**Kick-off: radio-controlled tracked lawn mower with a dozer blade**

A tool rental firm wants a mower for road banks, orchards and rough plots, where nobody should walk behind a machine. In winter the same unit should push loose soil, gravel and snow. Hirers get ten minutes' instruction, hit stumps and kerbs, and return machines dirty. We plan 600 a year at a middle price.

What it must do:

- Cut at least 450 mm wide, with the cutter at 3,400 rpm. The operator sets the cut height from a distance, from 25 mm or lower to at least 130 mm.
- Climb 35° banks in runs of up to 30 m, hold there with the power off, and turn on the spot.
- Travel at 3.5 km/h or more, with 1,000 W rated for travelling. The electrical system is 24 V.
- Push 1,200 N at the blade in short runs. The blade clears a path wider than the machine and lifts at least 180 mm off the ground.
- Work a full day away from mains power. Stops of five minutes to replenish it are acceptable.
- Stop the cutter within 5 s when someone hits a stop control on the machine or the radio link fails.

Limits:

- At most 1,400 mm long and 1,100 mm wide, for trailers and garden gates, and 600 mm high, for low branches. The transmitter is carried separately.
- At most 210 kg.
- Use in rain, wet grass and dusk. Depots hose machines down between hires.
- Depot staff with hand tools change the cutting edges, a track or the batteries in 45 minutes each.

Processes, suppliers and the source of power are open.

# The design

**What the bank asks of the tracks**

I start with a mass of 185 kg, which leaves 25 kg under the limit. On a 35° bank the slope pulls with 185 × 9.81 × sin 35° = 1,041 N. Rolling drag at 0.08 of the normal load adds about 120 N, so the tracks must pull 1,160 N. Dozing asks for 1,200 N plus about 145 N of drag. Both are short duties. Level mowing needs only the drag, about 160 W at walking pace.

**Where the power comes from**

A battery mower would be quiet, but a day at a mean of 2 kW for six hours is 12 kWh. That is about 340 kg of lead batteries, or some 80 kg of lithium at a price this product can't carry. So a 4 kW petrol engine with a vertical shaft turns the cutter directly.

For travel I weigh hydrostatic drive against electric. Hydraulics would need pumps, hoses and a separate parking brake. Two 24 V, 500 W gearmotors steer by speed difference and have spring brakes inside, so I take them. A belt-driven 28 V, 35 A alternator charges two 12 V, 20 Ah lead blocks, which cover the peaks. It also has to run while the blade pushes, and then the knives turn too and can throw gravel. Before release a clutch between crankshaft and cutter, which brakes the knives when it opens, must keep them still; the height it takes under the deck has to be worked out.

The engine could stand on the frame and drive the cutter by a long belt. That belt would have to follow 130 mm of deck travel. I put the engine on the deck and lift both together, about 46 kg.

**Sprocket, motor and arch**

The track's cords run at a radius of 94.5 mm. The bank then needs 1,160 × 0.0945 / 2 = 55 N m at each sprocket, and full dozing needs 64 N m. The gearmotor gives 40 N m rated and 100 N m peak, so both duties live on its overload. Turning on the spot takes about 30 N m with a side friction of 0.7. At 111 rpm the machine does 3.95 km/h. The motor's 4 N m brake holds 108 N m through the 27:1 gearbox, and the bank needs 49.

The sprocket's middle stands 38 mm out from the shaft's shoulder. With 2,100 N of track pull, about half from peak torque and half from the track's tension, the 20 mm shaft alone would see 80 N m, or 102 MPa of reversing stress beside a keyway. I therefore carry the hub's outer end on a self-aligning bearing, on a stub in an arched plate 15.88 mm thick. The motor's M8 bolts stand in 12 mm holes and are tightened last, so the arch sets the alignment.

**A frame that is also the track carrier**

Each side plate is 4.76 mm S235, laser-cut, with its top folded into a rail. A folded beam outside it carries the other ends of the wheel axles. Two rectangular tubes join the sides, and haunched knees under the rear one keep the tracks from splaying. At 600 a year, laser, brake and welding need no special dies and suit nearly all the frame.

The four idlers and two rollers are sand-cast iron, turned at the bore and tread. Each runs on two sealed 6204 bearings. There are no springs: the end axles slide in slots, pushed out by M10 rods. Moved 40 mm in, they release the track; outward they have 16 mm left for stretch. The price is a harder ride. The tensioner lugs stand 9 mm outside the track's edge, where a kerb can reach them; before release they need a guard or a place further in.

**Lifting deck and engine level**

Four arms of equal length hang the deck. A crossbar joins the front levers, and tie rods work the rear cranks. Two actuators push the levers. At the top of travel the weight acts 214 mm from the pivots and the actuators 61 mm, so each needs 451 × 214 / 61 / 2 = 790 N of its 1,500 N. Their screws lock themselves. There is no position feedback, so the operator judges the height by eye.

The deck is 3.42 mm steel, folded on four sides, with two ribs below and two above. The lower pair also walls in the alternator's belt. The engine shakes at 3,400 / 60 = 57 Hz. I estimate the deck's first mode near 89 Hz, which a running test must confirm.

**Knives that meet stumps**

A rigid bar would pass a stump's blow straight to the crankshaft. Two swing knives fold back instead. Each weighs about 0.22 kg with its centre at a radius of 0.20 m, so it pulls with 0.22 × 0.20 × 356² = 5.6 kN. The spigot of a hardened bush takes that pull in a reamed hole, and the screw only clamps. The knives are 42CrMo4, hardened to 44 HRC and ground. The carrier is 7.94 mm S355.

**The blade and its one actuator**

The blade is 3.42 mm sheet creased into three facets, with six ribs on a square tube. Two flat arms pivot 180 mm above the ground. A push of 1,200 N at the edge makes 216 N m and tries to dig the blade in; its weight adds about 26. The actuator's lever is then 59 mm, so it holds 242 / 0.059 = 4,100 N against a rating of 7,500. It hangs on the bumper, a tube with a 3.175 mm wall, whose middle bolts take the pull. Welded-in spacers keep the bolts from crushing the tubes.

**Electrics, leads and stopping**

Batteries, controllers, contactor and control board sit in a sheet-steel box at the rear, under a hinged lid. Most leads leave through split rubber plates in its front wall, and the charging lead through its floor. Those to the deck hang in bows that let it down to the lowest cut, and each actuator has a free loop.

The fans' vents lie in the box's sides, where a hose would reach straight into them. Each therefore has a screwed-on hood of 1.9 mm steel, 50 mm deep and open below, with a baffle whose face stands 20 mm off the box. The lowest straight line past the edges of hood and baffle meets the box 4 + 20 × 66 / 30 = 48 mm above the vent's middle, and the slots end at 41.5. The air has 92 × 30 = 2,760 mm² between baffle and hood, against 2,580 in the slots. A 1.5 mm gap behind the baffle drains it.

The red button on the lid breaks the run supply. The contactor drops, the track brakes close, and the engine's solenoid releases a flywheel brake that also earths the magneto. A lost radio link or a break in the solenoid's lead stops the engine too.

**Building and servicing**

The welded frame is powder coated first. Wheels go in from below, then gearmotors, sprockets and arches, then the lift linkage and tracks. The deck is built complete with engine and cutter and hung from below. Bumper, lamps and dozer follow, and the box is filled last. For service, the knives come off with one screw and nut each, the tracks by loosening the end axles and running back the tension nuts, and the batteries by loosening two keepers while the board stays in place. The machine must be raised to reach the knives. A jack alone mustn't hold it over someone's arms, so each side plate has two seats for locking stands, welded inside its foot 300 mm apart. Further apart, the rear ones would shut off the nuts of the deck's arms, which come up from below. I estimate the machine's centre of mass within 50 mm of their middle. The seats are 4.76 mm channels that open downward and take a flat head up to 60 mm long; their ends and the plates' feet keep the machine from sliding off. If two seats carried everything, each would take 185 × 9.81 / 2 = 907 N, which bends it to 54 MPa at most. The deck must be at its highest, and the stand's column slim for 89 mm below its head, to clear the track.

**Against the brief**

The model doesn't yet have the cutter clutch: it still shows the cutter straight on the crankshaft.

- Cutting width: met, 530 mm at 3,400 rpm.
- Cut height: 20 to 150 mm, set by radio, with the cutter straight on the crankshaft. A clutch taller than the present hub hangs the knives lower, so the range is to be checked with it.
- 35° bank: torque met, 55 N m of 100 peak, and holding, 49 N m of 108. Tipping isn't shown: with the centre of mass 50 mm off the middle, it must lie below (305 − 50) / tan 35° = 364 mm, and its height has to be worked out. Motor heat over 30 m, grip on wet grass and the engine's oil supply at that angle are to be tested.
- Turning on the spot: met by torque on the level, 30 N m of 40; on a bank, to be tested.
- Speed: met, 3.95 km/h. Travelling power and voltage: met, 1,000 W and 24 V.
- Dozer push: met by torque for short runs only, at 64 N m against 40 rated and 100 peak, and only on ground that grips; how long the motors bear the heat is to be tested. 1,200 N is 0.66 of the weight, more than snow will give, so there it is missed: the tracks need studs, whose grip is to be tested, or the buyer must agree to a smaller push. A blow on one corner of the blade loads one arm far more and is to be tested.
- Pushing gravel without throwing it: missed. The knives turn while the blade pushes, until the clutch and its height are worked out.
- Blade: met, 1,000 mm wide against 948 over the lugs, and 223 mm of lift.
- Size: met, 1,235 mm long with the blade down, 1,000 wide, and 532 high at the highest cut.
- Mass: met by estimate, 185 kg of 210 without the clutch; to be weighed with it.
- Full day: met for mowing on gentle ground, with refuelling: the drag takes 160 W, and the alternator gives 980. Full dozing draws about 70 A and the 35° climb about 60 A against the alternator's 35, so the batteries run down. Long pushing needs pauses, and a full day on steep banks is to be tested. First the charge that five-minute stops restore must be worked out; if it falls short, the alternator must grow.
- Cutter stop in 5 s: to be tested; I expect about 3 s.
- Rain: to be tested. The box has drains and the board is varnished.
- Hosing down: to be tested. The vent hoods leave no straight way to the fans but gaps of 1.5 mm or less. Splashes, mud off the tracks and the controllers' heat have to be tested with them, and until then the jet must stay off the vents.
- Dusk: two 12 W lamps are fitted; their light is to be tested.
- Service in 45 minutes each: to be tested.
- Stumps and kerbs: missed at the tensioner lugs, until they are guarded or moved in; blows on knives, carrier and tracks are to be tested.
- Ten minutes' instruction: to be tried with hirers, who must judge the cut height by eye.
- Price: not costed; a costing at 600 a year is due before release.

design.py (build123d, millimetres) builds the pieces and their assembly, and ends with product, the parts list, where each made piece names the folder of its shop programs. Its other words: bodies: what moves as one, the first standing still; joins: how the copies of a body hold; joints: a tree, each at 0 in the pose drawn; stops: copies that meet at the end of a range; loops: pins that close a linkage; couples: gears, screws, belts and cables; rolls: how it runs on the floor; cables: drawn only; order: each copy with the way it comes from, and how far; show: about six seconds of the product at work; along: threaded on before the wire is fixed; yearly: how many are made in a year; spec: the ratings, loads, sizes and flows of such a product; drives: what moves each axis. Part 1 of 4:

FILE: design.py
"""Radio-controlled tracked mower with a dozer blade. x to its right, y forward, z up; the origin lies on the floor under the middle rollers."""

import math
from collections import namedtuple
from functools import cache

from build123d import *


SIDES = (-1, 1)  # left, right: the first copy of a pair is the left one
UP = (Align.CENTER, Align.CENTER, Align.MIN)
DOWN = (Align.CENTER, Align.CENTER, Align.MAX)

# Stock thicknesses
LID_T, SHEET_T, STRIP_T, FRAME_T, PLATE_T, LEVER_T, LUG_T, SPROCKET_T, ARCH_T = 1.52, 1.9, 3.04, 3.42, 4.76, 6.35, 7.94, 12.7, 15.88
CLEAR = {4: 4.5, 5: 5.5, 6: 6.6, 8: 9, 10: 11}  # clearance holes
CLINCH = {4: (5.4, 7.9, 2), 5: (6.4, 8.7, 2), 6: (8.7, 11, 4)}  # clinch nuts: shank, body, height

# Frame
SIDE_X = 306  # outer face of a side plate
SIDE_IN = SIDE_X - PLATE_T
RAIL_Z, RAIL_W, RAIL_DEEP = 336, 38, 45
RAIL_X = SIDE_X - RAIL_W / 2
FRONT_Y, BOX_Y = 392, -319
CROSS_W, CROSS_H, CROSS_WALL = 38.1, 69.85, 3.175
CROSS_Y, CROSS_Z = FRONT_Y - CROSS_W / 2, RAIL_Z - CROSS_H / 2
REAR_W, REAR_H, REAR_WALL, REAR_Z = 25.4, 50.8, 3.175, 303
KNEE_W, KNEE_H, HAUNCH_L, HAUNCH_H = 18, 100, 130, 32  # a knee under each end of the rear cross member keeps the tracks from splaying
EARTH_AT = (34, 176)  # the bolt that bonds the deck to the frame
SEAT_Y, SEAT_HALF, SEAT_W, SEAT_H = 150, 35, 18, 12  # seats for locking stands, inside the side plates' feet; the deck passes them, and its pivot nuts come up beside them
TONGUE_Z = 202  # top of the side plate's lower front
MOTOR_GAP = 57  # the rail stops this far from the motor's axis
POST_W, POST_H, POST_TAB, POST_Y, REAR_POST_X = 20, 122, 36, -122, 255
BUMPER_W, BUMPER_H, BUMPER_R, BUMPER_X, BUMPER_TAIL, BUMPER_Z = 19.05, 38.1, 58, 455, 24, 303
BUMPER_WALL = 3.175  # it carries the lugs of the dozer's actuator
BUMPER_BOLTS = (-255, -210, -45, 45, 210, 255)  # the middle pair takes the pull of the dozer's actuator
SPACER_D, SPACER_WALL, SPACER_HOLE = 15.875, 2.4, 16  # spacers keep the bolts from crushing the tubes
LAMP_BAR = [(121, 0), (169, 70), (288, 70)]  # underside, from the middle outward
LAMP_BAR_W, LAMP_BAR_Y, LAMP_BAR_BOLT, LOUVRE_LEAN = 58, 380, 103, 12
LAMP_X, LAMP_BOLT = 230, 58
RIVET_HOLE, RIVET_HEAD, BUFFER_H = 9, 1.5, 10  # M6 rivet nuts carry lamps and bar, and a rubber buffer props the bar on each lamp
LAMP_Z = RAIL_Z + RIVET_HEAD

# Running gear
TRACK_X, TRACK_W, LINKS = 390, 150, 32
CARCASS, TREAD, CORD, GUIDE_H = 15, 13, 4.5, 22  # the cords lie CORD outside the running face
IDLER_Y, IDLER_R, ROLLER_R = 305, 81, 67
IDLER_Z, ROLLER_Z = CARCASS + TREAD + IDLER_R, CARCASS + TREAD + ROLLER_R
SPROCKET_Y, SPROCKET_Z, SPROCKET_R, TEETH, TOOTH_H = -192, 284, 90, 10, 11
BEAM_X, BEAM_Z, BEAM_HALF, BEAM_END_R, BEAM_TIP = 438, 151, 308, 32, 347
BEAM_IN = BEAM_X - PLATE_T
SLOT_Y, SLOT_L = 286, 82  # slots of the end axles; they leave 16 for a track that has stretched
WHEEL_SLOT, ROLLER_SLOT, IDLER_SLOT = 34, 138, 187
GUSSET_Y, GUSSET = 178, 48
TENSION_Y, TENSION_OUT, TENSION_ROD, TENSION_SLIDE = 205, 22, 135, 40
CLIP_W, CLIP_EAR = 32, 27
POCKET_W, GUIDE_GAP = 16, 27  # the pockets guide the track on the sprocket's teeth, and the rims run on the lands beside them
RIM_W, RIM_T, WEB_T, WHEEL_HUB_R, WHEEL_HUB_W, WHEEL_BORE = 24, 10, 8, 31, 38, 40
BORE, RACE, BEARING_W, RING_D = 20, 47, 14, 28.6  # bearing 6204
PRESS = 0.02  # the turning outer rings sit in N7 bores
BEARING_Z = -15.5  # the shoulder in a wheel's bore, from the wheel's middle
CIRCLIP_D, CIRCLIP_T, CIRCLIP_GROOVE = 49.5, 1.75, 1.85  # DIN 472, 47
AXLE_D, AXLE_TAP = 25.4, 28
AXLE_SHOULDER = TRACK_X + BEARING_Z - SIDE_X
SHIM_T, SHIM_D = 2, 30  # a wheel goes into the welded beam with this much room, which a shim picked to suit then fills
SLEEVE_END = BEAM_IN - SHIM_T
AXLE_L = SLEEVE_END - SIDE_X - 0.5
SLEEVE_BORE, SLEEVE_L = BORE + 0.3, SLEEVE_END - SIDE_X - AXLE_SHOULDER - 2 * BEARING_W
MOTOR_UP, MOTOR_R, MOTOR_L, MOTOR_END, MOTOR_PROUD, GEAR_W = 60, 48, 94, 14, 2, 42
BRAKE_D, BRAKE_L = 84, 17  # a flat spring brake lies in the motor's can, behind its end cover
GEAR_BOLTS, GEAR_HOLE = [(-72, -6), (72, -6), (-51, -51), (51, -51)], 12  # wide holes let the gearmotor line up with the arch's bearing
SHAFT_D, SHAFT_L = 20, 40  # gearmotor's output, key 6 x 6 to DIN 6885
HUB_X, HUB_L, HUB_D, HUB_FLANGE, HUB_FLANGE_T, HUB_PCD = SIDE_X + GEAR_W + 4, 67, 42, 80, 10, 63
HUB_FACE = TRACK_X - SPROCKET_T / 2 - HUB_X
STUB_D, STUB_HOLE, STUB_RACE, STUB_W, STUB_COLLAR = 15, 15.1, 35, 14, 19.05  # self-aligning bearing 2202, which bears 1.5 degrees of tilt in the arch
STUB_FLOAT, HUB_FLOOR = 1.5, SHAFT_L + 0.5  # the bearing floats along its stub; the hub's washer stands just off the shaft's end
WHEEL_SEAT, HUB_SEAT = (RACE - PRESS) / 2, (STUB_RACE - PRESS) / 2
ARCH_R, ARCH_HALF, ARCH_GAP = 50, 71, 39
FOOT_L, FOOT_W, FOOT_BOLT_X, FOOT_PITCH = 186, 30, 420, 82
ARCH_Z = BEAM_Z + LEVER_T

# Deck lift: the places on a lever are given from its pivot
LIFT_Y, CRANK_Y, LIFT_Z = 288, -10, 311
BAR_AT, PUSH_AT = (5, 113), (1, 62)
HANG_AT = (-205, -75)  # the pin that carries the deck
BAR_D, BAR_WALL, BAR_HALF = 22.225, 3, 324
BOSS_D, BOSS_HOLE, BOSS_BORE, BOSS_L, BOSS_GROOVE = 19.05, 19.3, 12.2, 41, 3  # each boss is welded in a countersunk groove at both ends
PIN_D, PIN_HEAD, PIN_HEAD_T, PIN_GROOVE, E_CLIP_T = 12, 22, 3, 9, 1.1  # E-clip DIN 6799, 9
LEVER_GAP = 1
OUTER_X, INNER_X = (RAIL_X + way * (BOSS_L / 2 + LEVER_GAP + LEVER_T / 2) for way in (1, -1))
LIFT_PIN_L, CRANK_PIN_L = BOSS_L + 2 * (LEVER_T + 2 * LEVER_GAP), BOSS_L + LEVER_T + 2 * LEVER_GAP
BUSH_D, BUSH_FLANGE, BUSH_FLANGE_T, BUSH_PLAY = 16, 25.4, 3, 1
Ram = namedtuple("Ram", "rod pin motor tube eye")  # an actuator's frame: three diameters, and the widths of its tube and its rear eye
LIGHT_RAM, HEAVY_RAM = Ram(18, 8, 37, 33, 14), Ram(22, 10, 42, 36, 22)
EYE, DOZER_EYE, PIN_HOLE, CROSS_PIN = LIGHT_RAM.pin + 0.3, HEAVY_RAM.pin + 0.3, PIN_D + 0.3, 6.2  # holes for the actuators' pins, the pivot pins, and the M6 bolt in a rod
RAM_AT = (76, 361)  # rear pin of a lift actuator
RAM_LUG_X, EXTENSION = 9.7, 26
LIFT_CLOSED, LIFT_STROKE, LIFT_TUBE = 153, 43, 136  # the end switches give cut heights of 20 and 150
FORK_L, FORK_W, TIE_ROD = 48, 16, 230  # fork DIN 71752 G8 x 32
CUT_HEIGHT = 120

# Deck and cutter
DECK_Z, DECK_HALF, DECK_FRONT, DECK_REAR, SKIRT_Z, LIP_H = 210, 278, 365, -325, CUT_HEIGHT - 6, 36
UNDER_DECK, SKIRT_REAR = DECK_Z - FRAME_T, -380
TUNNEL_HALF, TUNNEL_OUT, TUNNEL_Z = 90, 120, DECK_Z - LIP_H  # two ribs under the deck stiffen it, and wall in the belt
CROSS_RIB_Y, CROSS_RIB_HALF, CROSS_RIB_H = 114, 250, 38  # two more on top lift the engine's shaking modes above its speed
HANGER_X = INNER_X - LEVER_T - BUSH_PLAY
CURTAIN_T, CURTAIN_Z, CURTAIN_BOLTS, FLAPS = 4, 188, (-234, -78, 78, 234), 7
ENGINE_BOLT = 72  # four M8 on a circle of 203
CRANK_D, CRANK_SHOULDER, CRANK_END = 25, 203, 150  # crankshaft, key 8 x 7 to DIN 6885
ALTERNATOR_Y, ALTERNATOR_PULLEY = -215, 60
PULLEY_D, PULLEY_W, VEE_W, VEE_DEEP, VEE_ANGLE, BELT_H = 88, 24, 9.7, 11, 17, 8  # SPZ groove to DIN 2211
BELT_Z = CRANK_SHOULDER - PULLEY_W / 2
GUARD_L, GUARD_BOLT_X, GUARD_BOLT_Y = 280, TUNNEL_OUT - 12, (30, 250)  # two like guards shut the belt's tunnel, and come off past the cutter
ALTERNATOR_IN, ALTERNATOR_OUT = 23, 13  # the alternator slides in to take the belt, and out to tension it, as ISO 155 asks
CARRIER_Z, CARRIER_PCD, KNIFE_PIVOT, CUT_R = 146, 60, 140, 265
KNIFE_TOP, KNIFE_PLAY = CARRIER_Z - LUG_T, 0.3
KNIFE_BUSH_D, KNIFE_FLANGE, KNIFE_FLANGE_T, SPIGOT_HOLE, SPIGOT_L = 22, 34.925, 5, 15, 7  # the bush's spigot takes the knife's pull, and its screw only clamps
SUNK_HEAD = 22.4  # ISO 10642 M10
PILOT_FLANGE, PILOT_T, PILOT_IN = 38.1, 4, 3  # the washer that centres the carrier in the hub's bore
CUTTER_HUB_L = CRANK_SHOULDER - PULLEY_W - CARRIER_Z
KNIFE_DROP = KNIFE_TOP - KNIFE_PLAY - PLATE_T - CUT_HEIGHT
KNIFE_L, KNIFE_HALF, KNIFE_EDGE, KNIFE_STEP, KNIFE_BEVEL, KNIFE_LAND = CUT_R - KNIFE_PIVOT - 2, 22, 30, 82, 30, 0.5
THROTTLE_AT, THROTTLE_H = (-120, -200), 140

# Dozer: places from its pivot, with the blade raised
DOZER_Y, DOZER_Z = 465, 180
BRACKET_BOLTS = (226, 356)  # carriage bolts, whose low heads clear the track
BLADE = [(113, 268), (167, 165), (219, 88), (272, 43)]  # back face, from top to edge
BLADE_HALF, RIBS = 500, (-462, -398, -65, 65, 398, 462)
TUBE_HALF = RIBS[-1] + PLATE_T / 2
ARM_ANGLE, ARM_W, TUBE, TUBE_WALL, TUBE_AT = 28, 38, 28.575, 2.1, (175, -8)  # the tube's middle, along and across the arm
BRACKET_X = SIDE_IN - LEVER_T / 2
ARM_X = BRACKET_X - LEVER_T - BUSH_PLAY
DOZER_RAM_AT, DOZER_PUSH = (428, 310), (126, 63)
DOZER_LUG_X = HEAVY_RAM.rod / 2 + 0.5 + PLATE_T / 2
DOZER_CLOSED, DOZER_STROKE, DOZER_GROUND, DOZER_TUBE = 176, 75, 72.5, 156  # the end switches stop the edge 223 up, and 6 under the ground, which it meets a little sooner

# Rear box
BOX_TOP, BOX_FLOOR, BOX_REAR, BOX_CREASE, BOX_KNEE = 462, 281, -487, -409, 397
LID = [(BOX_Y, BOX_TOP), (BOX_CREASE, BOX_TOP), (BOX_REAR, BOX_KNEE), (BOX_REAR, BOX_FLOOR)]
LID_HALF, LID_FLANGE = SIDE_IN + 2 * LID_T + 0.2, 12
TRAY_HALF, FLOOR_Z = SIDE_IN - SHEET_T, BOX_FLOOR + SHEET_T
LID_GRIP = 14  # the tray's floor ends this far short of the lid's edge, to give the fingers room
AERIAL_AT, PANEL_HOLE, SPARE_AT, SPARE_HOLE = (0, BOX_Y - 54), 22.3, (BOX_Y - 28, BOX_TOP - 29), 13
FAN_AT, FAN, FAN_T, FAN_PITCH = (-398, 360), 92, 25, 82.5
VENT_HALF, VENT_OUT, VENT_LOW, VENT_HIGH, VENT_EAR = 46, 50, -62, 46, (59, -6)  # the hood over a vent, from the vent's middle; VENT_EAR is its screw
BAFFLE_OUT, BAFFLE_LOW, BAFFLE_HIGH, BAFFLE_GAP = 20, -52, 4, 1.5  # no straight line from below passes hood and baffle to a slot; the gap drains
HINGE_X, HINGE_W, HINGE_R, HINGE_T, HINGE_HOLES, LID_OPEN = 198, 40, 5, 4, (11, 27), 105
HINGE_Y, HINGE_Z = BOX_Y + HINGE_R, BOX_TOP + HINGE_R
STOP_X, DISPLAY_X, PANEL_AT = 189, 57, 43  # on the sloping face, PANEL_AT below its upper edge
DISPLAY, DISPLAY_CUT = (60, 34), (56, 30)
ENTRY_X, ENTRY_Z, ENTRY_HOLE = 225, 390, 40  # the cable entries in the front wall
LEADS = {  # each lead's place in its entry, outboard and up from the middle, and its diameter
    -1: {"motor": (0, -10.5, 11), "sensors": (9.5, -5, 5), "lift": (6.5, 8, 5), "lamps": (10.5, 2, 4), "dozer": (-8.5, 6, 5)},
    1: {"motor": (0, -10.5, 11), "sensors": (9.5, -5, 5), "lift": (8.5, 6, 5), "starter": (0, 10.5, 6), "engine": (-8.5, 6, 5), "earth": (-9.5, -3, 6)}}
OUTLET_AT, OUTLET_HOLE = (95, -448), 16  # the charging lead leaves through the floor
LOOP_D, LOOP_W, LOOP_T, LOOP_LINER, LOOP_REACH, LOOP_END, STUD_FLANGE = 9, 12, 0.8, 1.5, 13, 19, 1  # P-clip 9 on a weld stud
LOOP_HIGH = LOOP_D / 2 + LOOP_LINER + LOOP_T
RAIL_CLIPS, CROSS_CLIP, LOOM_Z = (-60, 190), 150, 283  # the leads to lamps and dozer run inside the left side plate and behind the front cross member
DRAIN_AT, DRAIN_D = (282, -458), 6
CROSS_DRAIN_X = 290  # the front cross member is open above the side plates, and drains at both ends
BATTERY, BATTERY_GAP = (181, 77, 167), 8.5  # pads before, above and beside the batteries take up their tolerance
FOAM_T, SQUEEZED = 10, 7  # soft closed-cell EPDM sponge, 30 kPa at a quarter of its thickness
BATTERY_Y = BOX_Y - SHEET_T - BATTERY_GAP - BATTERY[1] / 2
CLAMP_X, CLAMP_Y, CLAMP_HALF, CLAMP_H = -17, BATTERY_Y - BATTERY[1] / 2, BATTERY[0] + SQUEEZED / 2, 128
BATTERY_X = [CLAMP_X - CLAMP_HALF + k * BATTERY[0] for k in (0.5, 1.5)]
EAR_L, EAR_H, EAR_Z = 36, 68, 68
CLAMP_BOLTS, CLAMP_BOLT_Y, CLAMP_FOOT = (-150, 0, 150), -17, 26
KEEPER_W, KEEPER_REACH, KEEPER_PITCH, KEEPER_STUD_Z = 70, 28, 44, 138  # a keeper is pressed down on each battery by hand, and its nuts are tightened
BOARD, BOARD_T, BOARD_R, BOARD_AT, BOARD_HOLES, STANDOFF_H = (180, 100), 2, 2, (-80, 74), (170, 90), 10
CONTROLLER, CONTROLLER_X, CONTROLLER_Y, CONTROLLER_PITCH = (108, 58, 46), 236, -395, 126
CONTACTOR, CONTACTOR_AT, CONTACTOR_PITCH = (46, 36, 58), (18, -451), 64
FUSES, FUSE_AT, FUSE_PITCH, RECEIVER_AT = (100, 56, 26), (114, 83), 114, (27, 92)  # on the clamp
POWER_PLUGS = {"dozer": -68, "left lift": -46, "right lift": -28, "lamps": -6, "engine": 18, "stop": 39, "contactor": 53, "supply": 71}  # along the board's lower edge
SIGNAL_PLUGS = {"left fan": -72, "left controller": -56, "right controller": 22, "receiver": 39, "display": 56, "right fan": 70}  # along its upper edge
PLUG_ROW = 42
TRANSMITTER_AT = (5, -362)


def polar(radius, angle, about=(0, 0)):
    return about[0] + radius * math.cos(math.radians(angle)), about[1] + radius * math.sin(math.radians(angle))


def heading(a, b):
    return math.degrees(math.atan2(b[1] - a[1], b[0] - a[0]))


def turned_by(point, angle):
    return polar(math.hypot(*point), heading((0, 0), point) + angle)


def swerve(a, b, c):
    """How far a line turns to the left at b."""
    return (heading(b, c) - heading(a, b) + 180) % 360 - 180


def beside(points, distance, closed=False):
    """The line that runs at this distance to the left of the given one."""
    out, last = [], len(points) - 1
    for k, p in enumerate(points):
        a, c = points[k - 1], points[(k + 1) % len(points)]
        turn = swerve(a, p, c) if closed or 0 < k < last else 0
        way = heading(a, p) if closed or k else heading(p, c)
        out.append(polar(distance / math.cos(math.radians(turn / 2)), way + turn / 2 + 90, p))
    return out


def figure(points):
    """A flat face through corners (u, v) or (u, v, radius)."""
    edges, ends = [], []
    for a, p, c in zip(points[-1:] + points, points, points[1:] + points[:1]):
        radius, turn = p[2] if len(p) > 2 else 0, swerve(a, p, c)
        back = radius * math.tan(math.radians(abs(turn) / 2))
        ends.append((polar(back, heading(p, a), p), polar(back, heading(p, c), p)))
        if back > 1e-6:
            edges.append(Edge.make_tangent_arc(ends[-1][0], polar(1, heading(a, p)), ends[-1][1]))
    edges += [Edge.make_line(a[1], b[0]) for a, b in zip(ends, ends[1:] + ends[:1]) if math.dist(a[1], b[0]) > 1e-6]
    face = Face(Wire.combine(edges)[0])
    return face if face.normal_at().Z > 0 else -face


def folded(points, thickness, radius=None):
    """The section of a bent sheet that lies to the left of the line; radius is the inside one."""
    radius = radius or thickness
    left = [False, *(swerve(*points[k - 1:k + 2]) > 0 for k in range(1, len(points) - 1)), False]
    near = [(*p, radius + thickness * turn) for p, turn in zip(points, left)]
    far = [(*p, radius + thickness * (not turn)) for p, turn in zip(beside(points, thickness), left)]
    return figure([near[0][:2], *near[1:-1], near[-1][:2], far[-1][:2], *far[-2:0:-1], far[0][:2]])


def tangents(circles):
    """The outward direction of each straight run of a band round circles (u, v, radius), taken anticlockwise."""
    return [heading(a, b) - math.degrees(math.acos((a[2] - b[2]) / math.dist(a[:2], b[:2]))) for a, b in zip(circles, circles[1:] + circles[:1])]


def band(circles, grow=0):
    """The closed line round circles, grown outward."""
    out, edges = tangents(circles), []
    for k, a in enumerate(circles):
        b, wrap = circles[(k + 1) % len(circles)], (out[k] - out[k - 1]) % 360
        edges.append(Edge.make_three_point_arc(*(polar(a[2] + grow, out[k - 1] + wrap * f, a) for f in (0, 0.5, 1))))
        edges.append(Edge.make_line(polar(a[2] + grow, out[k], a), polar(b[2] + grow, out[k], b)))
    return Wire(edges)


def link(*circles):
    return Face(band(list(circles)))


def holes(diameter, *places):
    with Locations(*places):
        Circle(diameter / 2, mode=Mode.SUBTRACT)


def across(y):
    """A sketch plane with x and z at y; a negative extrusion runs forward."""
    return Plane.XZ.offset(-y)


def revolved(points):
    """A round piece about z, from its half section (radius, z) or (radius, z, fillet)."""
    with BuildPart() as part:
        with BuildSketch(Plane.XZ):
            add(figure(points))
        revolve(axis=Axis.Z)
    return part.part


@cache
def ring(bore, outside, width):
    return revolved([(bore / 2, 0), (outside / 2, 0), (outside / 2, width), (bore / 2, width)])


def block(x, y, z, radius=0, mode=Mode.ADD):
    """A box between limits, with rounded edges."""
    solid = Solid.make_box(x[1] - x[0], y[1] - y[0], z[1] - z[0], Plane((x[0], y[0], z[0])))
    add(solid.fillet(radius, solid.edges()) if radius else solid, mode=mode)


def rod(start, way, diameter, length, mode=Mode.ADD):
    add(Solid.make_cylinder(diameter / 2, length, Plane(start, z_dir=way)), mode=mode)


def cut_flat(sketch, thickness):
    """A plate that stands fore and aft, about x = 0."""
    with BuildPart() as plate:
        with BuildSketch(Plane.YZ):
            add(sketch.sketch)
        extrude(amount=thickness / 2, both=True)
    return plate.part


def box_tube(width, height, wall, half):
    """A length of rectangular tube along x."""
    with BuildPart() as tube:
        with BuildSketch(Plane.YZ):
            RectangleRounded(width, height, 1.5 * wall)
            RectangleRounded(width - 2 * wall, height - 2 * wall, 0.5 * wall, mode=Mode.SUBTRACT)
        extrude(amount=half, both=True)
    return tube.part


# ---- Frame


@cache
def side_plate_blank():
    bend, low = RAIL_Z - 2 * PLATE_T, IDLER_Z - BEAM_END_R
    notch, motor = MOTOR_R + 6, SPROCKET_Z + MOTOR_UP
    with BuildPart() as plate:
        with BuildSketch(Plane.YZ):
            add(figure([(-350, low, 25), (372, low, 30), (372, TONGUE_Z, 8), (225, TONGUE_Z, 30), (225, RAIL_Z - CROSS_H, 30), (FRONT_Y, RAIL_Z - CROSS_H, 4),
                        (FRONT_Y, bend), (-342, bend, 14), (-372, 185, 30)]))
            holes(2 * notch, (SPROCKET_Y, motor))
            with Locations((-SLOT_Y, IDLER_Z), (SLOT_Y, IDLER_Z)):
                SlotOverall(SLOT_L, CLEAR[10], mode=Mode.SUBTRACT)
            holes(CLEAR[10], (0, ROLLER_Z))
            holes(CLEAR[6], EARTH_AT)
            holes(GEAR_HOLE, *[(SPROCKET_Y + y, SPROCKET_Z + z) for y, z in GEAR_BOLTS])
            with Locations(*[(y, DOZER_Z) for y in BRACKET_BOLTS]):
                RectangleRounded(CLEAR[10], CLEAR[10], 0.8, mode=Mode.SUBTRACT)
        extrude(amount=-PLATE_T)
        with BuildSketch(across(SPROCKET_Y + MOTOR_GAP)):  # the rail, folded in and down
            add(folded([(0, bend), (0, RAIL_Z), (-RAIL_W, RAIL_Z), (-RAIL_W, RAIL_Z - RAIL_DEEP)], PLATE_T))
        extrude(amount=SPROCKET_Y + MOTOR_GAP - FRONT_Y + CROSS_W)
        with BuildSketch(across(BOX_Y)):
            add(folded([(0, bend), (0, RAIL_Z), (-RAIL_W, RAIL_Z)], PLATE_T))
        extrude(amount=BOX_Y - SPROCKET_Y + MOTOR_GAP)
        with BuildSketch(Plane.YZ):
            with Locations((LIFT_Y, LIFT_Z), (CRANK_Y, LIFT_Z)):
                Circle(BOSS_HOLE / 2)
        extrude(amount=-RAIL_W, mode=Mode.SUBTRACT)
    return plate.part


@cache
def make_right_side_plate():
    r = BOSS_HOLE / 2
    with BuildPart() as plate:
        add(side_plate_blank())
        for y in (LIFT_Y, CRANK_Y):
            for x, way in ((0, -1), (-RAIL_W, 1)):
                add(Solid.make_cone(r + BOSS_GROOVE, r, BOSS_GROOVE, Plane((x, y, LIFT_Z), z_dir=(way, 0, 0))), mode=Mode.SUBTRACT)
    return plate.part


def make_left_side_plate():
    return mirror(make_right_side_plate(), Plane.YZ)


FOOT_BOLTS = [(FOOT_BOLT_X - SIDE_X, SPROCKET_Y + k * FOOT_PITCH) for k in (-1, 0, 1)]


@cache
def make_right_beam():
    out, middle = BEAM_X - SIDE_X, TRACK_X - SIDE_X
    with BuildPart() as beam:
        with BuildSketch(Plane.XZ):
            add(folded([(out, IDLER_Z - BEAM_END_R), (out, BEAM_Z), (0, BEAM_Z)], PLATE_T))
        extrude(amount=BEAM_HALF, both=True)
        with BuildSketch(Plane.YZ.offset(out)):
            with Locations((0, IDLER_Z)):
                SlotOverall(2 * BEAM_TIP, 2 * BEAM_END_R)
        extrude(amount=-PLATE_T)
        with BuildSketch(Plane.YZ.offset(out)):
            with Locations((-SLOT_Y, IDLER_Z), (SLOT_Y, IDLER_Z)):
                SlotOverall(SLOT_L, CLEAR[10])
            with Locations((0, ROLLER_Z)):
                Circle(CLEAR[10] / 2)
        extrude(amount=-PLATE_T, mode=Mode.SUBTRACT)
        with BuildSketch(Plane.XY.offset(BEAM_Z)):  # the wheels stand up through the top
            with Locations((middle, 0)):
                SlotOverall(ROLLER_SLOT, WHEEL_SLOT, rotation=90)
            with Locations((middle, -BEAM_HALF), (middle, BEAM_HALF)):
                SlotOverall(2 * (BEAM_HALF - IDLER_SLOT), WHEEL_SLOT, rotation=90)
            with Locations(*FOOT_BOLTS):
                Circle(CLEAR[8] / 2)
        extrude(amount=-PLATE_T, mode=Mode.SUBTRACT)
    return beam.part


def make_left_beam():
    return mirror(make_right_beam(), Plane.YZ)


def make_gusset():
    with BuildPart() as gusset:
        with BuildSketch(Plane.XZ):
            Polygon((0, 0), (GUSSET, 0), (GUSSET, 5), (5, GUSSET), (0, GUSSET), align=None)
        extrude(amount=PLATE_T / 2, both=True)
    return gusset.part


def make_knee():
    with BuildPart() as knee:
        with BuildSketch(Plane.XZ):
            add(figure([(0, 0), (-HAUNCH_L, 0), (-HAUNCH_L, -5), (-KNEE_W, -HAUNCH_H, 6), (-KNEE_W, -KNEE_H / 2), (-6, -KNEE_H), (0, -KNEE_H)]))
        extrude(amount=PLATE_T / 2, both=True)
    return knee.part


def make_tension_lug():
    with BuildPart() as lug:
        with BuildSketch(Plane.XZ):
            add(figure([(0, -CLIP_W / 2), (TENSION_OUT + 14, -CLIP_W / 2, 6), (TENSION_OUT + 14, CLIP_W / 2, 6), (0, CLIP_W / 2)]))
            holes(CLEAR[10], (TENSION_OUT, 0))
        extrude(amount=LUG_T / 2, both=True)
    return lug.part


LAMP_NUTS = [side * x for side in SIDES for x in (LAMP_BAR_BOLT, LAMP_X + LAMP_BOLT)]


def make_front_cross_member():
    with BuildPart() as tube:
        add(box_tube(CROSS_W, CROSS_H, CROSS_WALL, SIDE_IN))
        for x in BUMPER_BOLTS:
            rod((x, -CROSS_W / 2, BUMPER_Z - CROSS_Z), (0, 1, 0), SPACER_HOLE, CROSS_W, Mode.SUBTRACT)
        for x in LAMP_NUTS:
            rod((x, 0, CROSS_H / 2), (0, 0, -1), RIVET_HOLE, CROSS_WALL, Mode.SUBTRACT)
        for side in SIDES:
            rod((side * CROSS_DRAIN_X, 0, -CROSS_H / 2), (0, 0, 1), DRAIN_D, CROSS_WALL, Mode.SUBTRACT)
    return tube.part


def make_rear_cross_member():
    return box_tube(REAR_W, REAR_H, REAR_WALL, SIDE_IN)


def make_hood_post():
    with BuildPart() as post:
        with BuildSketch(Plane.YZ):
            add(folded([(0, 0), (0, POST_H), (-POST_TAB, POST_H)], LEVER_T, 8))
        extrude(amount=POST_W / 2, both=True)
        fillet(post.edges().filter_by(Axis.Z).group_by(Axis.Y)[0], 5)
        with BuildSketch(Plane.XY.offset(POST_H)), Locations((0, 10 - POST_TAB)):
            SlotOverall(10, CLEAR[6], rotation=90)
        extrude(amount=-LEVER_T, mode=Mode.SUBTRACT)
    return post.part


def tube_section(outside, bore, length, edge=0.5):
    a, b = bore / 2, outside / 2
    return [(a + edge, 0), (b, 0), (b, length), (a + edge, length), (a, length - edge), (a, edge)]


def make_pivot_boss():
    return revolved(tube_section(BOSS_D, BOSS_BORE, BOSS_L))


def make_stand_seat():
    """A channel that opens downward, and takes the head of a locking stand; the side plate lies at x = 0."""
    with BuildPart() as seat:
        with BuildSketch(Plane.YZ):
            add(folded([(-SEAT_HALF, 0), (-SEAT_HALF, SEAT_H), (SEAT_HALF, SEAT_H), (SEAT_HALF, 0)], PLATE_T))
        extrude(amount=-SEAT_W)
    return seat.part


def make_actuator_lug():
    rise = RAM_AT[1] - RAIL_Z
    with BuildSketch() as lug:
        add(figure([(-16, -rise), (16, -rise), (11, 12, 10), (-11, 12, 10)]))
        holes(EYE, (0, 0))
    return cut_flat(lug, PLATE_T)


def make_bumper():
    with BuildPart() as bumper:
        with BuildLine() as line:
            FilletPolyline((-BUMPER_X, -BUMPER_R - BUMPER_TAIL), (-BUMPER_X, 0), (BUMPER_X, 0), (BUMPER_X, -BUMPER_R - BUMPER_TAIL), radius=BUMPER_R)
        with BuildSketch(across(-BUMPER_R - BUMPER_TAIL)):
            with Locations((-BUMPER_X, 0)):
                RectangleRounded(BUMPER_W, BUMPER_H, 1.5 * BUMPER_WALL)
                RectangleRounded(BUMPER_W - 2 * BUMPER_WALL, BUMPER_H - 2 * BUMPER_WALL, 0.5 * BUMPER_WALL, mode=Mode.SUBTRACT)
        sweep(path=line.wire())
        for x in BUMPER_BOLTS:
            rod((x, -BUMPER_W / 2, 0), (0, 1, 0), SPACER_HOLE, BUMPER_W, Mode.SUBTRACT)
    return bumper.part


def make_bumper_spacer():
    return ring(SPACER_D - 2 * SPACER_WALL, SPACER_D, BUMPER_W)


def make_frame_spacer():
    return ring(SPACER_D - 2 * SPACER_WALL, SPACER_D, CROSS_W)


def make_bumper_lug():
    back = DOZER_RAM_AT[0] - FRONT_Y - BUMPER_W
    rise = BUMPER_Z - DOZER_RAM_AT[1]
    with BuildSketch() as lug:
        add(figure([(-back, rise - 16), (13.5, -12, 12), (13.5, 15, 12), (-back, rise + 16)]))
        holes(DOZER_EYE, (0, 0))
    return cut_flat(lug, PLATE_T)


def make_lamp_bar():
    with BuildPart() as bar:
        with BuildSketch(Plane.XZ):
            add(folded([(-x, z) for x, z in LAMP_BAR[::-1]] + LAMP_BAR, SHEET_T))
        extrude(amount=LAMP_BAR_W / 2, both=True)
        for side in SIDES:
            rod((side * LAMP_BAR_BOLT, CROSS_Y - LAMP_BAR_Y, 0), (0, 0, 1), CLEAR[6], SHEET_T, Mode.SUBTRACT)
    return bar.part


def make_louvre():
    """The grille before a lamp; its origin is the middle of its height at the lamp bar's outer end."""
    (foot, _), (knee, rise), (end, _) = LAMP_BAR
    half = (rise - 2 - SHEET_T * math.sin(math.radians(LOUVRE_LEAN))) / math.cos(math.radians(LOUVRE_LEAN)) / 2
    inner = lambda z: knee - end + (z - half) * (knee - foot) / rise * math.cos(math.radians(LOUVRE_LEAN))
    with BuildPart() as louvre:
        with BuildSketch(Plane.XZ):
            add(figure([(inner(-half), -half), (-10, -half, 3), (0, half), (inner(half), half, 3)]))
            for z in range(-22, 23, 11):
                a, b = inner(z) + 16, z / 7 - 18
                with Locations(((a + b) / 2, z)):
                    SlotOverall(b - a, 6, mode=Mode.SUBTRACT)
        extrude(amount=SHEET_T / 2, both=True)
    return louvre.part


# ---- Running gear

TRACK_WHEELS = [(SPROCKET_Y, SPROCKET_Z, SPROCKET_R), (-IDLER_Y, IDLER_Z, IDLER_R), (IDLER_Y, IDLER_Z, IDLER_R)]
RUNS = tangents(TRACK_WHEELS)
TOOTH_AT = RUNS[-1] + (RUNS[0] - RUNS[-1]) % 360 / 2  # a tooth stands in the middle of the sprocket's wrap
TREAD_LUG = [(13, -2), (29, -2), (40, -11), (43, -24), (59, -24), (63, -14), (74, -14), (74, 2), (57, 2), (46, 11), (43, 24), (27, 24), (23, 14), (13, 14)]


def make_track():
    """Rubber track 150 x 59 x 32, with steel cores, about x = 0."""
    half, cords = TRACK_W / 2, Plane.YZ * band(TRACK_WHEELS, CORD)
    first = math.radians((TOOTH_AT - RUNS[-1]) % 360) * (SPROCKET_R + CORD) / cords.length

    def station(links):
        at = (first + links / LINKS) % 1
        return Plane(cords @ at, x_dir=(1, 0, 0), z_dir=(cords % at).cross(Vector(1, 0, 0)))

    def stump(foot, top, start, end):
        return Solid.make_loft([Wire.make_polygon([(*p, z) for p in points]) for points, z in ((foot, start), (top, end))], ruled=True)

    skin, gap = CARCASS - CORD, GUIDE_GAP / 2
    tread = stump(TREAD_LUG, beside(TREAD_LUG, 4.5, closed=True), skin - 4, skin + TREAD)
    guide = stump([(gap, -14), (36, -14), (36, 14), (gap, 14)], [(gap + 3, -7), (28, -7), (28, 7), (gap + 3, 7)], 1 - CORD, -CORD - GUIDE_H)
    pocket, panel = Solid.make_box(POCKET_W, 30, TOOTH_H + 4.3, Plane((-POCKET_W / 2, -15, -CORD - 4))), Solid.make_box(20, 30, 5, Plane((-10, -15, skin - 1.6)))
    bar, seam = Solid.make_box(24, 12, 6, Plane((-12, -6, skin - 2))), Solid.make_box(TRACK_W + 2, 1.2, 2, Plane((-half - 1, -0.6, skin - 0.7)))
    with BuildPart() as track:
        with BuildSketch(Plane((0, 0, CARCASS + TREAD), x_dir=(1, 0, 0), z_dir=(0, -1, 0))):
            Polygon((-half, -CARCASS), (half, -CARCASS), (half, -6), (40, 0), (-40, 0), (-half, -6), align=None)
        sweep(path=Plane.YZ * Wire([Edge.make_line((0, CARCASS + TREAD), (IDLER_Y, CARCASS + TREAD)), *band(TRACK_WHEELS).edges()[4:], *band(TRACK_WHEELS).edges()[:3],
                                    Edge.make_line((-IDLER_Y, CARCASS + TREAD), (0, CARCASS + TREAD))]))
        add([station(k).location * seam for k in range(LINKS)], mode=Mode.SUBTRACT)  # the mould's joints
        add([station(k + 0.5).location * Rot(0, 0, turn) * lug for k in range(LINKS) for turn in (0, 180) for lug in (tread, guide)] + [station(k + 0.5).location * bar for k in range(LINKS)])
        add([station(k).location * hollow for k in range(LINKS) for hollow in (pocket, panel)], mode=Mode.SUBTRACT)
        Box(TRACK_W, 4 * IDLER_Y, TREAD, align=DOWN, mode=Mode.SUBTRACT)  # the ground presses the lugs flat
    return track.part


def wheel_skin(radius, stock=0):
    """Half of a wheel's section as cast, from the hub's face to the edge of the tread; stock is left on the faces that are turned."""
    hub, rim = WHEEL_HUB_W / 2 + stock, radius - RIM_T
    return [(WHEEL_HUB_R - stock / 20, hub), (WHEEL_HUB_R + 0.75, WEB_T / 2, 4), (rim - 0.5, WEB_T / 2, 4), (rim, RIM_W / 2, 2), (radius + stock, RIM_W / 2)]


def wheel(radius):
    skin, half, groove = wheel_skin(radius), WHEEL_HUB_W / 2, BEARING_Z + 2 * BEARING_W
    bore = [(WHEEL_SEAT + 0.5, half), (WHEEL_SEAT, half - 0.5), (WHEEL_SEAT, groove + CIRCLIP_GROOVE), (CIRCLIP_D / 2, groove + CIRCLIP_GROOVE), (CIRCLIP_D / 2, groove),
            (WHEEL_SEAT, groove), (WHEEL_SEAT, BEARING_Z), (WHEEL_BORE / 2, BEARING_Z), (WHEEL_BORE / 2, -half)]
    return revolved(bore + [(p[0], -p[1], *p[2:]) for p in skin] + skin[::-1])


def make_idler():
    return wheel(IDLER_R)


def make_roller():
    return wheel(ROLLER_R)


AXLE = [(AXLE_D / 2 - 0.5, 0), (AXLE_D / 2, 0.5), (AXLE_D / 2, AXLE_SHOULDER), (BORE / 2, AXLE_SHOULDER), (BORE / 2, AXLE_L - 1), (BORE / 2 - 0.6, AXLE_L)]


def make_axle():
    with BuildPart() as axle:
        add(revolved([(0, 0), *AXLE, (0, AXLE_L)]))
        for z, way in ((0, 1), (AXLE_L, -1)):
            rod((0, 0, z), (0, 0, way), 10, AXLE_TAP, Mode.SUBTRACT)  # M10
    return axle.part


def make_axle_sleeve():
    return revolved(tube_section(AXLE_D, SLEEVE_BORE, SLEEVE_L))


def make_tension_clip():
    """It lies under the axle bolt; its ear, toward +y, takes the rod."""
    with BuildPart() as clip:
        with BuildSketch():
            add(folded([(TENSION_OUT + 13, CLIP_EAR), (0, CLIP_EAR), (0, -CLIP_W / 2)], LEVER_T, 9))
        extrude(amount=CLIP_W / 2, both=True)
        fillet(clip.edges().filter_by(Axis.Y).group_by(Axis.X)[-1] + clip.edges().filter_by(Axis.X).group_by(Axis.Y)[0], 5)
        rod((0, 0, 0), (1, 0, 0), CLEAR[10], LEVER_T, Mode.SUBTRACT)
        rod((TENSION_OUT, CLIP_EAR, 0), (0, -1, 0), 10, LEVER_T, Mode.SUBTRACT)  # M10
    return clip.part


def make_sprocket():
    with BuildPart() as sprocket:
        with BuildSketch() as flat:
            Circle(SPROCKET_R - 13)
            Circle(HUB_FLANGE / 2 + 3, mode=Mode.SUBTRACT)
            with PolarLocations(0, 2):
                Rectangle(2 * SPROCKET_R, 20, mode=Mode.SUBTRACT)
            Rectangle(20, 2 * SPROCKET_R, mode=Mode.SUBTRACT)
            fillet(flat.vertices(), 8)
        windows = flat.sketch
        with BuildSketch():
            Circle(SPROCKET_R)
            with PolarLocations(SPROCKET_R, TEETH):
                add(figure([(-4, -15), (TOOTH_H, -7, 4), (TOOTH_H, 7, 4), (-4, 15)]))
            add(windows, mode=Mode.SUBTRACT)
            holes(HUB_D + 0.3, (0, 0))
            with PolarLocations(HUB_PCD / 2, 4):
                Circle(CLEAR[8] / 2, mode=Mode.SUBTRACT)
        extrude(to_extrude=sprocket.pending_faces[-1], amount=SPROCKET_T)
    return sprocket.part


def keyway(width, reach, length):
    block((0, reach), (-width / 2, width / 2), (0, length), mode=Mode.SUBTRACT)


HUB_OUTSIDE = [(HUB_D / 2 - 1, 0), (HUB_D / 2, 1), (HUB_D / 2, HUB_FACE - HUB_FLANGE_T), (HUB_FLANGE / 2, HUB_FACE - HUB_FLANGE_T), (HUB_FLANGE / 2, HUB_FACE),
               (HUB_D / 2, HUB_FACE), (HUB_D / 2, HUB_L - 1), (HUB_D / 2 - 1, HUB_L)]
HUB_BORE = [(HUB_SEAT + 0.5, HUB_L), (HUB_SEAT, HUB_L - 0.5), (HUB_SEAT, HUB_L - STUB_W), (15, HUB_L - STUB_W), (15, HUB_FLOOR), (SHAFT_D / 2, HUB_FLOOR),
            (SHAFT_D / 2, 0.5), (SHAFT_D / 2 + 0.5, 0)]
SHAFT_KEYWAY, CRANK_KEYWAY = (6, 12.8), (8, 15.8)  # width, and depth from the axis, to DIN 6885


def make_sprocket_hub():
    with BuildPart() as hub:
        add(revolved(HUB_OUTSIDE + HUB_BORE))
        keyway(*SHAFT_KEYWAY, HUB_L)
        for k in range(4):
            rod((*polar(HUB_PCD / 2, 90 * k), HUB_FACE), (0, 0, -1), 8, HUB_FLANGE_T, Mode.SUBTRACT)  # M8
    return hub.part


def make_arch():
    rise = SPROCKET_Z - ARCH_Z
    lean = math.degrees(math.acos(ARCH_R / math.hypot(ARCH_HALF, rise))) - math.degrees(math.atan2(rise, ARCH_HALF))
    with BuildSketch() as arch:
        add(figure([(-ARCH_HALF, -rise), (ARCH_HALF, -rise), (0, ARCH_R / math.sin(math.radians(lean)), ARCH_R)]))
        with Locations((0, -rise)):
            SlotOverall(116, 2 * ARCH_GAP, rotation=90, mode=Mode.SUBTRACT)
        holes(STUB_HOLE, (0, 0))
    return cut_flat(arch, ARCH_T)


def make_arch_foot():
    with BuildPart() as foot:
        with BuildSketch():
            with Locations((BEAM_X - FOOT_W / 2 - FOOT_BOLT_X, 0)):
                RectangleRounded(FOOT_W, FOOT_L + 8, 3)
            holes(CLEAR[8], *[(0, k * FOOT_PITCH) for k in (-1, 0, 1)])
        extrude(amount=LEVER_T)
    return foot.part


STUB_IN = HUB_X + HUB_L - STUB_W
STUB_L = BEAM_X - STUB_IN - 0.5
STUB = [(STUB_D / 2 - 0.6, 0), (STUB_D / 2, 1), (STUB_D / 2, STUB_W + STUB_FLOAT), (STUB_COLLAR / 2, STUB_W + STUB_FLOAT), (STUB_COLLAR / 2, BEAM_X - ARCH_T - STUB_IN),
        (STUB_D / 2, BEAM_X - ARCH_T - STUB_IN), (STUB_D / 2, STUB_L - 1), (STUB_D / 2 - 1, STUB_L)]


def make_stub_axle():
    return revolved([(0, 0), *STUB, (0, STUB_L)])


# ---- Deck lift


def make_crossbar():
    with BuildPart() as bar:
        with BuildSketch(Plane.YZ):
            Circle(BAR_D / 2)
            Circle(BAR_D / 2 - BAR_WALL, mode=Mode.SUBTRACT)
        extrude(amount=BAR_HALF, both=True)
    return bar.part


def make_outer_lever():
    with BuildSketch() as lever:
        add(link((*BAR_AT, 17), (0, -3, 19)))
        holes(BAR_D + 0.3, BAR_AT)
        holes(EYE, PUSH_AT)
        holes(PIN_HOLE, (0, 0))
    return cut_flat(lever, LEVER_T)


def bell_crank(top):
    with BuildSketch() as crank:
        add(link(top, (0, 0, 21)))
        add(link((0, 0, 21), (*HANG_AT, 17)))
        fillet(crank.vertices().sort_by_distance((-21, 15, 0))[0], 25)
        holes(EYE, PUSH_AT)
        holes(PIN_HOLE, (0, 0))
        holes(BUSH_D + 0.2, HANG_AT)
        if top[:2] == BAR_AT:
            holes(BAR_D + 0.3, BAR_AT)
    return cut_flat(crank, LEVER_T)


def make_inner_lever():
    return bell_crank((*BAR_AT, 17))


def make_rear_crank():
    return bell_crank((*PUSH_AT, 14))


def pin_section(grip):
    """A headed pin: the head bears on z = 0, and the groove for its clip begins at z = -grip."""
    r, end = PIN_D / 2, -grip - E_CLIP_T - 3
    return [(0, PIN_HEAD_T), (PIN_HEAD / 2 - 0.8, PIN_HEAD_T), (PIN_HEAD / 2, PIN_HEAD_T - 0.8), (PIN_HEAD / 2, 0), (r, 0), (r, -grip), (PIN_GROOVE / 2, -grip), (PIN_GROOVE / 2, -grip - E_CLIP_T - 0.05),
            (r, -grip - E_CLIP_T - 0.05), (r, end + 1), (r - 1, end), (0, end)]


def make_lift_pin():
    return revolved(pin_section(LIFT_PIN_L))


def make_crank_pin():
    return revolved(pin_section(CRANK_PIN_L))


def top_hat(diameter, length, flange, thickness):
    """The half section of a flanged bush for an M10 bolt."""
    bore, r = CLEAR[10] / 2 - 0.25, diameter / 2
    return [(bore, thickness), (flange / 2, thickness), (flange / 2, 0), (r, 0), (r, 0.4 - length), (r - 0.4, -length), (bore, -length)]


PIVOT_BUSH = top_hat(BUSH_D, LEVER_T + 2 * BUSH_PLAY, BUSH_FLANGE, BUSH_FLANGE_T)


def make_pivot_bush():
    """A bolt clamps the bush; the lever swings on it."""
    return revolved(PIVOT_BUSH)


EXTENSION_D, EXTENSION_ENDS, SOCKET_R, SOCKET_FLOOR = 23.812, (-10, EXTENSION + 12), LIGHT_RAM.rod / 2 + 0.1, 10


def make_rod_extension():
    """A sleeve on the actuator's rod: a cross bolt at z = 0, the lever's pin further on."""
    r, (a, b) = EXTENSION_D / 2, EXTENSION_ENDS
    with BuildPart() as sleeve:
        add(revolved([(0, SOCKET_FLOOR), (SOCKET_R, SOCKET_FLOOR), (SOCKET_R, a), (r, a), (r, b - 1.5), (r - 1.5, b), (0, b)]))
        rod((-r, 0, 0), (1, 0, 0), CROSS_PIN, 2 * r, Mode.SUBTRACT)
        rod((-r, 0, EXTENSION), (1, 0, 0), EYE, 2 * r, Mode.SUBTRACT)
    return sleeve.part


# ---- Deck and cutter

ENGINE_BOLTS = [(a * ENGINE_BOLT, b * ENGINE_BOLT) for a in SIDES for b in SIDES]
ALTERNATOR_BOLTS = [(side * ENGINE_BOLT, ALTERNATOR_Y) for side in SIDES]
GUARD_BOLTS = [(side * GUARD_BOLT_X, end * y) for side in SIDES for end in SIDES for y in GUARD_BOLT_Y]

def make_deck():
    """Its top lies at z = 0, the crankshaft on the z axis."""
    bend, skirt, flat, wall = 2 * FRAME_T, SKIRT_Z - DECK_Z, DECK_HALF - 2 * FRAME_T, DECK_HALF - FRAME_T - 1
    with BuildPart() as deck:
        with BuildSketch():
            Polygon((-flat, DECK_REAR + bend), (flat, DECK_REAR + bend), (flat, DECK_FRONT - bend), (-flat, DECK_FRONT - bend), align=None)
            holes(100, (0, 0))
            holes(ALTERNATOR_PULLEY + 10, (0, ALTERNATOR_Y))
            with Locations(*[(x, y + (ALTERNATOR_IN - ALTERNATOR_OUT) / 2) for x, y in ALTERNATOR_BOLTS]):
                SlotCenterToCenter(ALTERNATOR_IN + ALTERNATOR_OUT, CLEAR[8], rotation=90, mode=Mode.SUBTRACT)
            holes(CLEAR[8], *ENGINE_BOLTS)
        extrude(amount=-FRAME_T)
        with BuildSketch(across(DECK_REAR + 2 * bend)):
            add(folded([(DECK_HALF, -bend - 4), (DECK_HALF, 0), (flat, 0)], FRAME_T))
            mirror(about=Plane.YZ)
        extrude(amount=DECK_REAR - DECK_FRONT + 4 * bend)
        for side in SIDES:
            with BuildSketch(Plane.YZ.offset(side * DECK_HALF)):
                add(figure([(SKIRT_REAR, skirt, 6), (DECK_FRONT + 10, skirt, 20), (DECK_FRONT + 10, -bend - 4, 6), (SKIRT_REAR, -bend - 4, 6)]))
            extrude(amount=-side * FRAME_T)
        with BuildSketch(Plane.YZ):
            add(folded([(DECK_FRONT, -LIP_H), (DECK_FRONT, 0), (DECK_FRONT - bend, 0)], FRAME_T))
            add(folded([(DECK_REAR + bend, 0), (DECK_REAR, 0), (DECK_REAR, -2 * bend)], FRAME_T))
        extrude(amount=flat - bend, both=True)
        block((-wall, wall), (DECK_REAR, DECK_REAR + FRAME_T), (skirt, -2 * bend))  # the rear wall reaches below the knives, as the skirts do
        for x in CURTAIN_BOLTS:
            rod((x, DECK_FRONT, CURTAIN_Z - DECK_Z), (0, -1, 0), CLEAR[6], FRAME_T, Mode.SUBTRACT)
    return deck.part


def make_tunnel_rib():
    """An angle that runs forward under the deck from its rear wall."""
    with BuildPart() as rib:
        with BuildSketch(Plane.XZ):
            add(folded([(TUNNEL_HALF, UNDER_DECK), (TUNNEL_HALF, TUNNEL_Z), (TUNNEL_OUT, TUNNEL_Z)], FRAME_T))
        extrude(amount=-DECK_REAR - FRAME_T, both=True)
        chamfer(rib.edges().filter_by(Axis.X).group_by(Axis.Z)[-1], FRAME_T + 1)
        for x, y in GUARD_BOLTS:
            rod((x, y, TUNNEL_Z), (0, 0, 1), CLINCH[6][0], FRAME_T, Mode.SUBTRACT)
    return rib.part


def make_cross_rib():
    with BuildPart() as rib:
        with BuildSketch(Plane.XZ):
            add(figure([(-CROSS_RIB_HALF, 0), (CROSS_RIB_HALF, 0), (CROSS_RIB_HALF, 10), (CROSS_RIB_HALF - 80, CROSS_RIB_H), (80 - CROSS_RIB_HALF, CROSS_RIB_H), (-CROSS_RIB_HALF, 10)]))
        extrude(amount=LEVER_T / 2, both=True)
    return rib.part


def make_hanger():
    rise = LIFT_Z + HANG_AT[1] - DECK_Z
    with BuildSketch() as lug:
        add(figure([(-26, -rise), (26, -rise), (14, 16, 14), (-14, 16, 14)]))
        holes(CLEAR[10], (0, 0))
    return cut_flat(lug, LEVER_T)


THROTTLE_SCREWS = [(y, THROTTLE_H - 16) for y in (-20, 20)]


def make_throttle_bracket():
    with BuildSketch() as plate:
        add(figure([(-36, 0), (36, 0), (36, THROTTLE_H, 5), (-36, THROTTLE_H, 5)]))
        holes(CLEAR[5], *THROTTLE_SCREWS)
    return cut_flat(plate, PLATE_T)


def curtain_outline():
    """A strip that is slit into flaps."""
    half, low, slit = DECK_HALF - FRAME_T - 2, SKIRT_Z - CURTAIN_Z, CURTAIN_T / 2 + 0.25
    slits = [half * (2 * k / FLAPS - 1) for k in range(1, FLAPS)]
    return [(-half, low), *[p for x in slits for p in ((x - slit, low), (x - slit, -16, 2), (x + slit, -16, 2), (x + slit, low))], (half, low), (half, 13), (-half, 13)]


def make_curtain():
    with BuildPart() as curtain:
        with BuildSketch():
            add(figure(curtain_outline()))
            holes(CLEAR[6], *[(x, 0) for x in CURTAIN_BOLTS])
        extrude(amount=CURTAIN_T)
    return curtain.part


def make_curtain_strip():
    with BuildPart() as strip:
        with BuildSketch():
            RectangleRounded(2 * (DECK_HALF - 12), 24, 3)
            holes(CLEAR[6], *[(x, 0) for x in CURTAIN_BOLTS])
        extrude(amount=STRIP_T)
    return strip.part


def make_belt_guard():
    """Half of the tunnel's floor, from the crankshaft along +y, with its end turned up between the ribs; its top lies at z = 0."""
    half, bend = TUNNEL_OUT, GUARD_L - 2 * SHEET_T
    with BuildPart() as guard:
        with BuildSketch():
            add(figure([(-half, 0.5, 3), (half, 0.5, 3), (half, bend, 3), (-half, bend, 3)]))
            holes(HUB_D + 6, (0, 0))
            holes(CLEAR[6], *GUARD_BOLTS)
        extrude(amount=-SHEET_T)
        with BuildSketch(Plane.YZ):
            add(folded([(bend, -SHEET_T), (GUARD_L, -SHEET_T), (GUARD_L, UNDER_DECK - TUNNEL_Z - 1)], SHEET_T))
        extrude(amount=TUNNEL_HALF - 1, both=True)
    return guard.part


def vee(diameter, middle, deep=VEE_DEEP):
    r, floor = diameter / 2, VEE_W / 2 - deep * math.tan(math.radians(VEE_ANGLE))
    return [(r, middle - VEE_W / 2), (r - deep, middle - floor), (r - deep, middle + floor), (r, middle + VEE_W / 2)]


def crank_bore(length):
    r = CRANK_D / 2
    return [(r + 0.5, length), (r, length - 0.5), (r, 0.5), (r + 0.5, 0)]


PULLEY_NECK = 5
PULLEY_OUTSIDE = [(HUB_D / 2, 0), (HUB_D / 2, PULLEY_NECK), (PULLEY_D / 2, PULLEY_NECK), *vee(PULLEY_D, PULLEY_W / 2),
                  (PULLEY_D / 2, PULLEY_W - PULLEY_NECK), (HUB_D / 2, PULLEY_W - PULLEY_NECK), (HUB_D / 2, PULLEY_W)]
CUTTER_HUB = [(HUB_FLANGE / 2, 0), (HUB_FLANGE / 2, HUB_FLANGE_T), (HUB_D / 2, HUB_FLANGE_T), (HUB_D / 2, CUTTER_HUB_L - 1), (HUB_D / 2 - 1, CUTTER_HUB_L)]
CARRIER_BOLTS = [polar(CARRIER_PCD / 2, 60 + 120 * k) for k in range(3)]


def make_drive_pulley():
    with BuildPart() as pulley:
        add(revolved(PULLEY_OUTSIDE + crank_bore(PULLEY_W)))
        keyway(*CRANK_KEYWAY, PULLEY_W)
    return pulley.part


def make_cutter_hub():
    with BuildPart() as hub:
        add(revolved(CUTTER_HUB + crank_bore(CUTTER_HUB_L)))
        keyway(*CRANK_KEYWAY, CUTTER_HUB_L)
        for at in CARRIER_BOLTS:
            rod((*at, 0), (0, 0, 1), 8, HUB_FLANGE_T, Mode.SUBTRACT)  # M8
    return hub.part


def make_knife_carrier():
    with BuildPart() as carrier:
        with BuildSketch():
            for side in SIDES:
                add(link((0, 0, 46), (side * KNIFE_PIVOT, 0, 24)))
            holes(CRANK_D + 0.1, (0, 0))
            holes(SPIGOT_HOLE, (-KNIFE_PIVOT, 0), (KNIFE_PIVOT, 0))
            holes(CLEAR[8], *CARRIER_BOLTS)
        extrude(amount=-LUG_T)
    return carrier.part


PILOT = top_hat(CRANK_D - 0.1, LUG_T + PILOT_IN, PILOT_FLANGE, PILOT_T)


def make_pilot_washer():
    return revolved(PILOT)


@cache
def knife_blank():
    """A cranked swing knife along +x; the underside of its blade lies at z = 0."""
    run = KNIFE_DROP / math.tan(math.radians(25))
    with BuildPart() as knife:
        with BuildSketch(Plane.XZ):
            add(folded([(-KNIFE_HALF, KNIFE_DROP), (36, KNIFE_DROP), (36 + run, 0), (KNIFE_L, 0)], PLATE_T, 12))
        extrude(amount=KNIFE_EDGE, both=True)
        with BuildSketch():
            add(figure([(-KNIFE_HALF, -KNIFE_HALF, KNIFE_HALF - 1), (KNIFE_STEP, -KNIFE_HALF, 3), (KNIFE_STEP, -KNIFE_EDGE), (KNIFE_L, -KNIFE_EDGE), (KNIFE_L, KNIFE_HALF, 6), (-KNIFE_HALF, KNIFE_HALF, KNIFE_HALF - 1)]))
            holes(KNIFE_BUSH_D + 0.3, (0, 0))
        extrude(amount=2 * KNIFE_DROP, mode=Mode.INTERSECT)
    return knife.part


def make_knife():
    wide = (PLATE_T - KNIFE_LAND) / math.tan(math.radians(KNIFE_BEVEL))
    with BuildPart() as knife:
        add(knife_blank())
        with BuildSketch(Plane.YZ.offset(KNIFE_L)):
            Polygon((-KNIFE_EDGE, KNIFE_LAND), (wide - KNIFE_EDGE, PLATE_T), (-KNIFE_EDGE, PLATE_T), align=None)
        extrude(amount=KNIFE_STEP - KNIFE_L - 8, mode=Mode.SUBTRACT)
    return knife.part


def knife_bush_section():
    """From the countersink's edge round the outside, and back up the bore."""
    bore, journal, spigot, step = CLEAR[10] / 2 - 0.25, KNIFE_BUSH_D / 2, SPIGOT_HOLE / 2 - 0.05, -PLATE_T - 2 * KNIFE_PLAY
    return [(SUNK_HEAD / 2, KNIFE_FLANGE_T), (KNIFE_FLANGE / 2, KNIFE_FLANGE_T), (KNIFE_FLANGE / 2, 0), (journal, 0), (journal, step), (spigot, step), (spigot, step - SPIGOT_L + 0.5),
            (spigot - 0.5, step - SPIGOT_L), (bore, step - SPIGOT_L), (bore, KNIFE_FLANGE_T - SUNK_HEAD / 2 + bore)]


def make_knife_bush():
    return revolved(knife_bush_section())


# ---- Dozer

TUBE_MIDDLE = turned_by(TUBE_AT, ARM_ANGLE)


def tube_hole():
    with Locations(Location((*TUBE_MIDDLE, 0), (0, 0, ARM_ANGLE))):
        RectangleRounded(TUBE + 0.4, TUBE + 0.4, TUBE_WALL, mode=Mode.SUBTRACT)


def make_dozer_bracket():
    r = TONGUE_Z - DOZER_Z
    back = BRACKET_BOLTS[0] - DOZER_Y - r
    with BuildSketch() as bracket:
        add(figure([(back, -r, 4), (r, -r, r), (r, r, r), (back, r, 4)]))
        holes(CLEAR[10], (0, 0), *[(y - DOZER_Y, 0) for y in BRACKET_BOLTS])
    return cut_flat(bracket, LEVER_T)


def make_dozer_arm():
    r, (u, v), h = ARM_W / 2, TUBE_AT, TUBE / 2
    with BuildSketch() as arm:
        add(figure([(-r, -r, r), (u - h, -r), (u - h, v + h), (u + h - 3, v + h), (u + h - 3, r, 3), (-r, r, r)]), rotation=ARM_ANGLE)
        holes(BUSH_D + 0.2, (0, 0))
    return cut_flat(arm, LEVER_T)


def make_dozer_tube():
    return box_tube(TUBE, TUBE, TUBE_WALL, TUBE_HALF)


def make_dozer_lug():
    (u, v), h = TUBE_AT, TUBE / 2
    pin = turned_by(DOZER_PUSH, -ARM_ANGLE)
    with BuildSketch() as lug:
        add(figure([(u - h, v + 11), (pin[0] - 15, pin[1] + 20, 15), (pin[0] - 15, pin[1] - 12, 15), (u - h, v - h - 11, 20), (u + 10, v - h - 8, 5), (u + 10, v - h), (u - h, v - h)]), rotation=ARM_ANGLE)
        holes(DOZER_EYE, DOZER_PUSH)
    return cut_flat(lug, PLATE_T)


def make_blade_rib():
    top, toe = polar(14, heading(*BLADE[:2]), BLADE[0]), polar(22, heading(BLADE[3], BLADE[2]), BLADE[3])
    with BuildSketch() as rib:
        add(figure([top, polar(6, heading(*BLADE[:2]) - 90, top), (129, 78, 10), (153, 46, 10), polar(8, heading(*BLADE[2:]) - 90, toe), toe, BLADE[2], BLADE[1]]))
        tube_hole()
    return cut_flat(rib, PLATE_T)
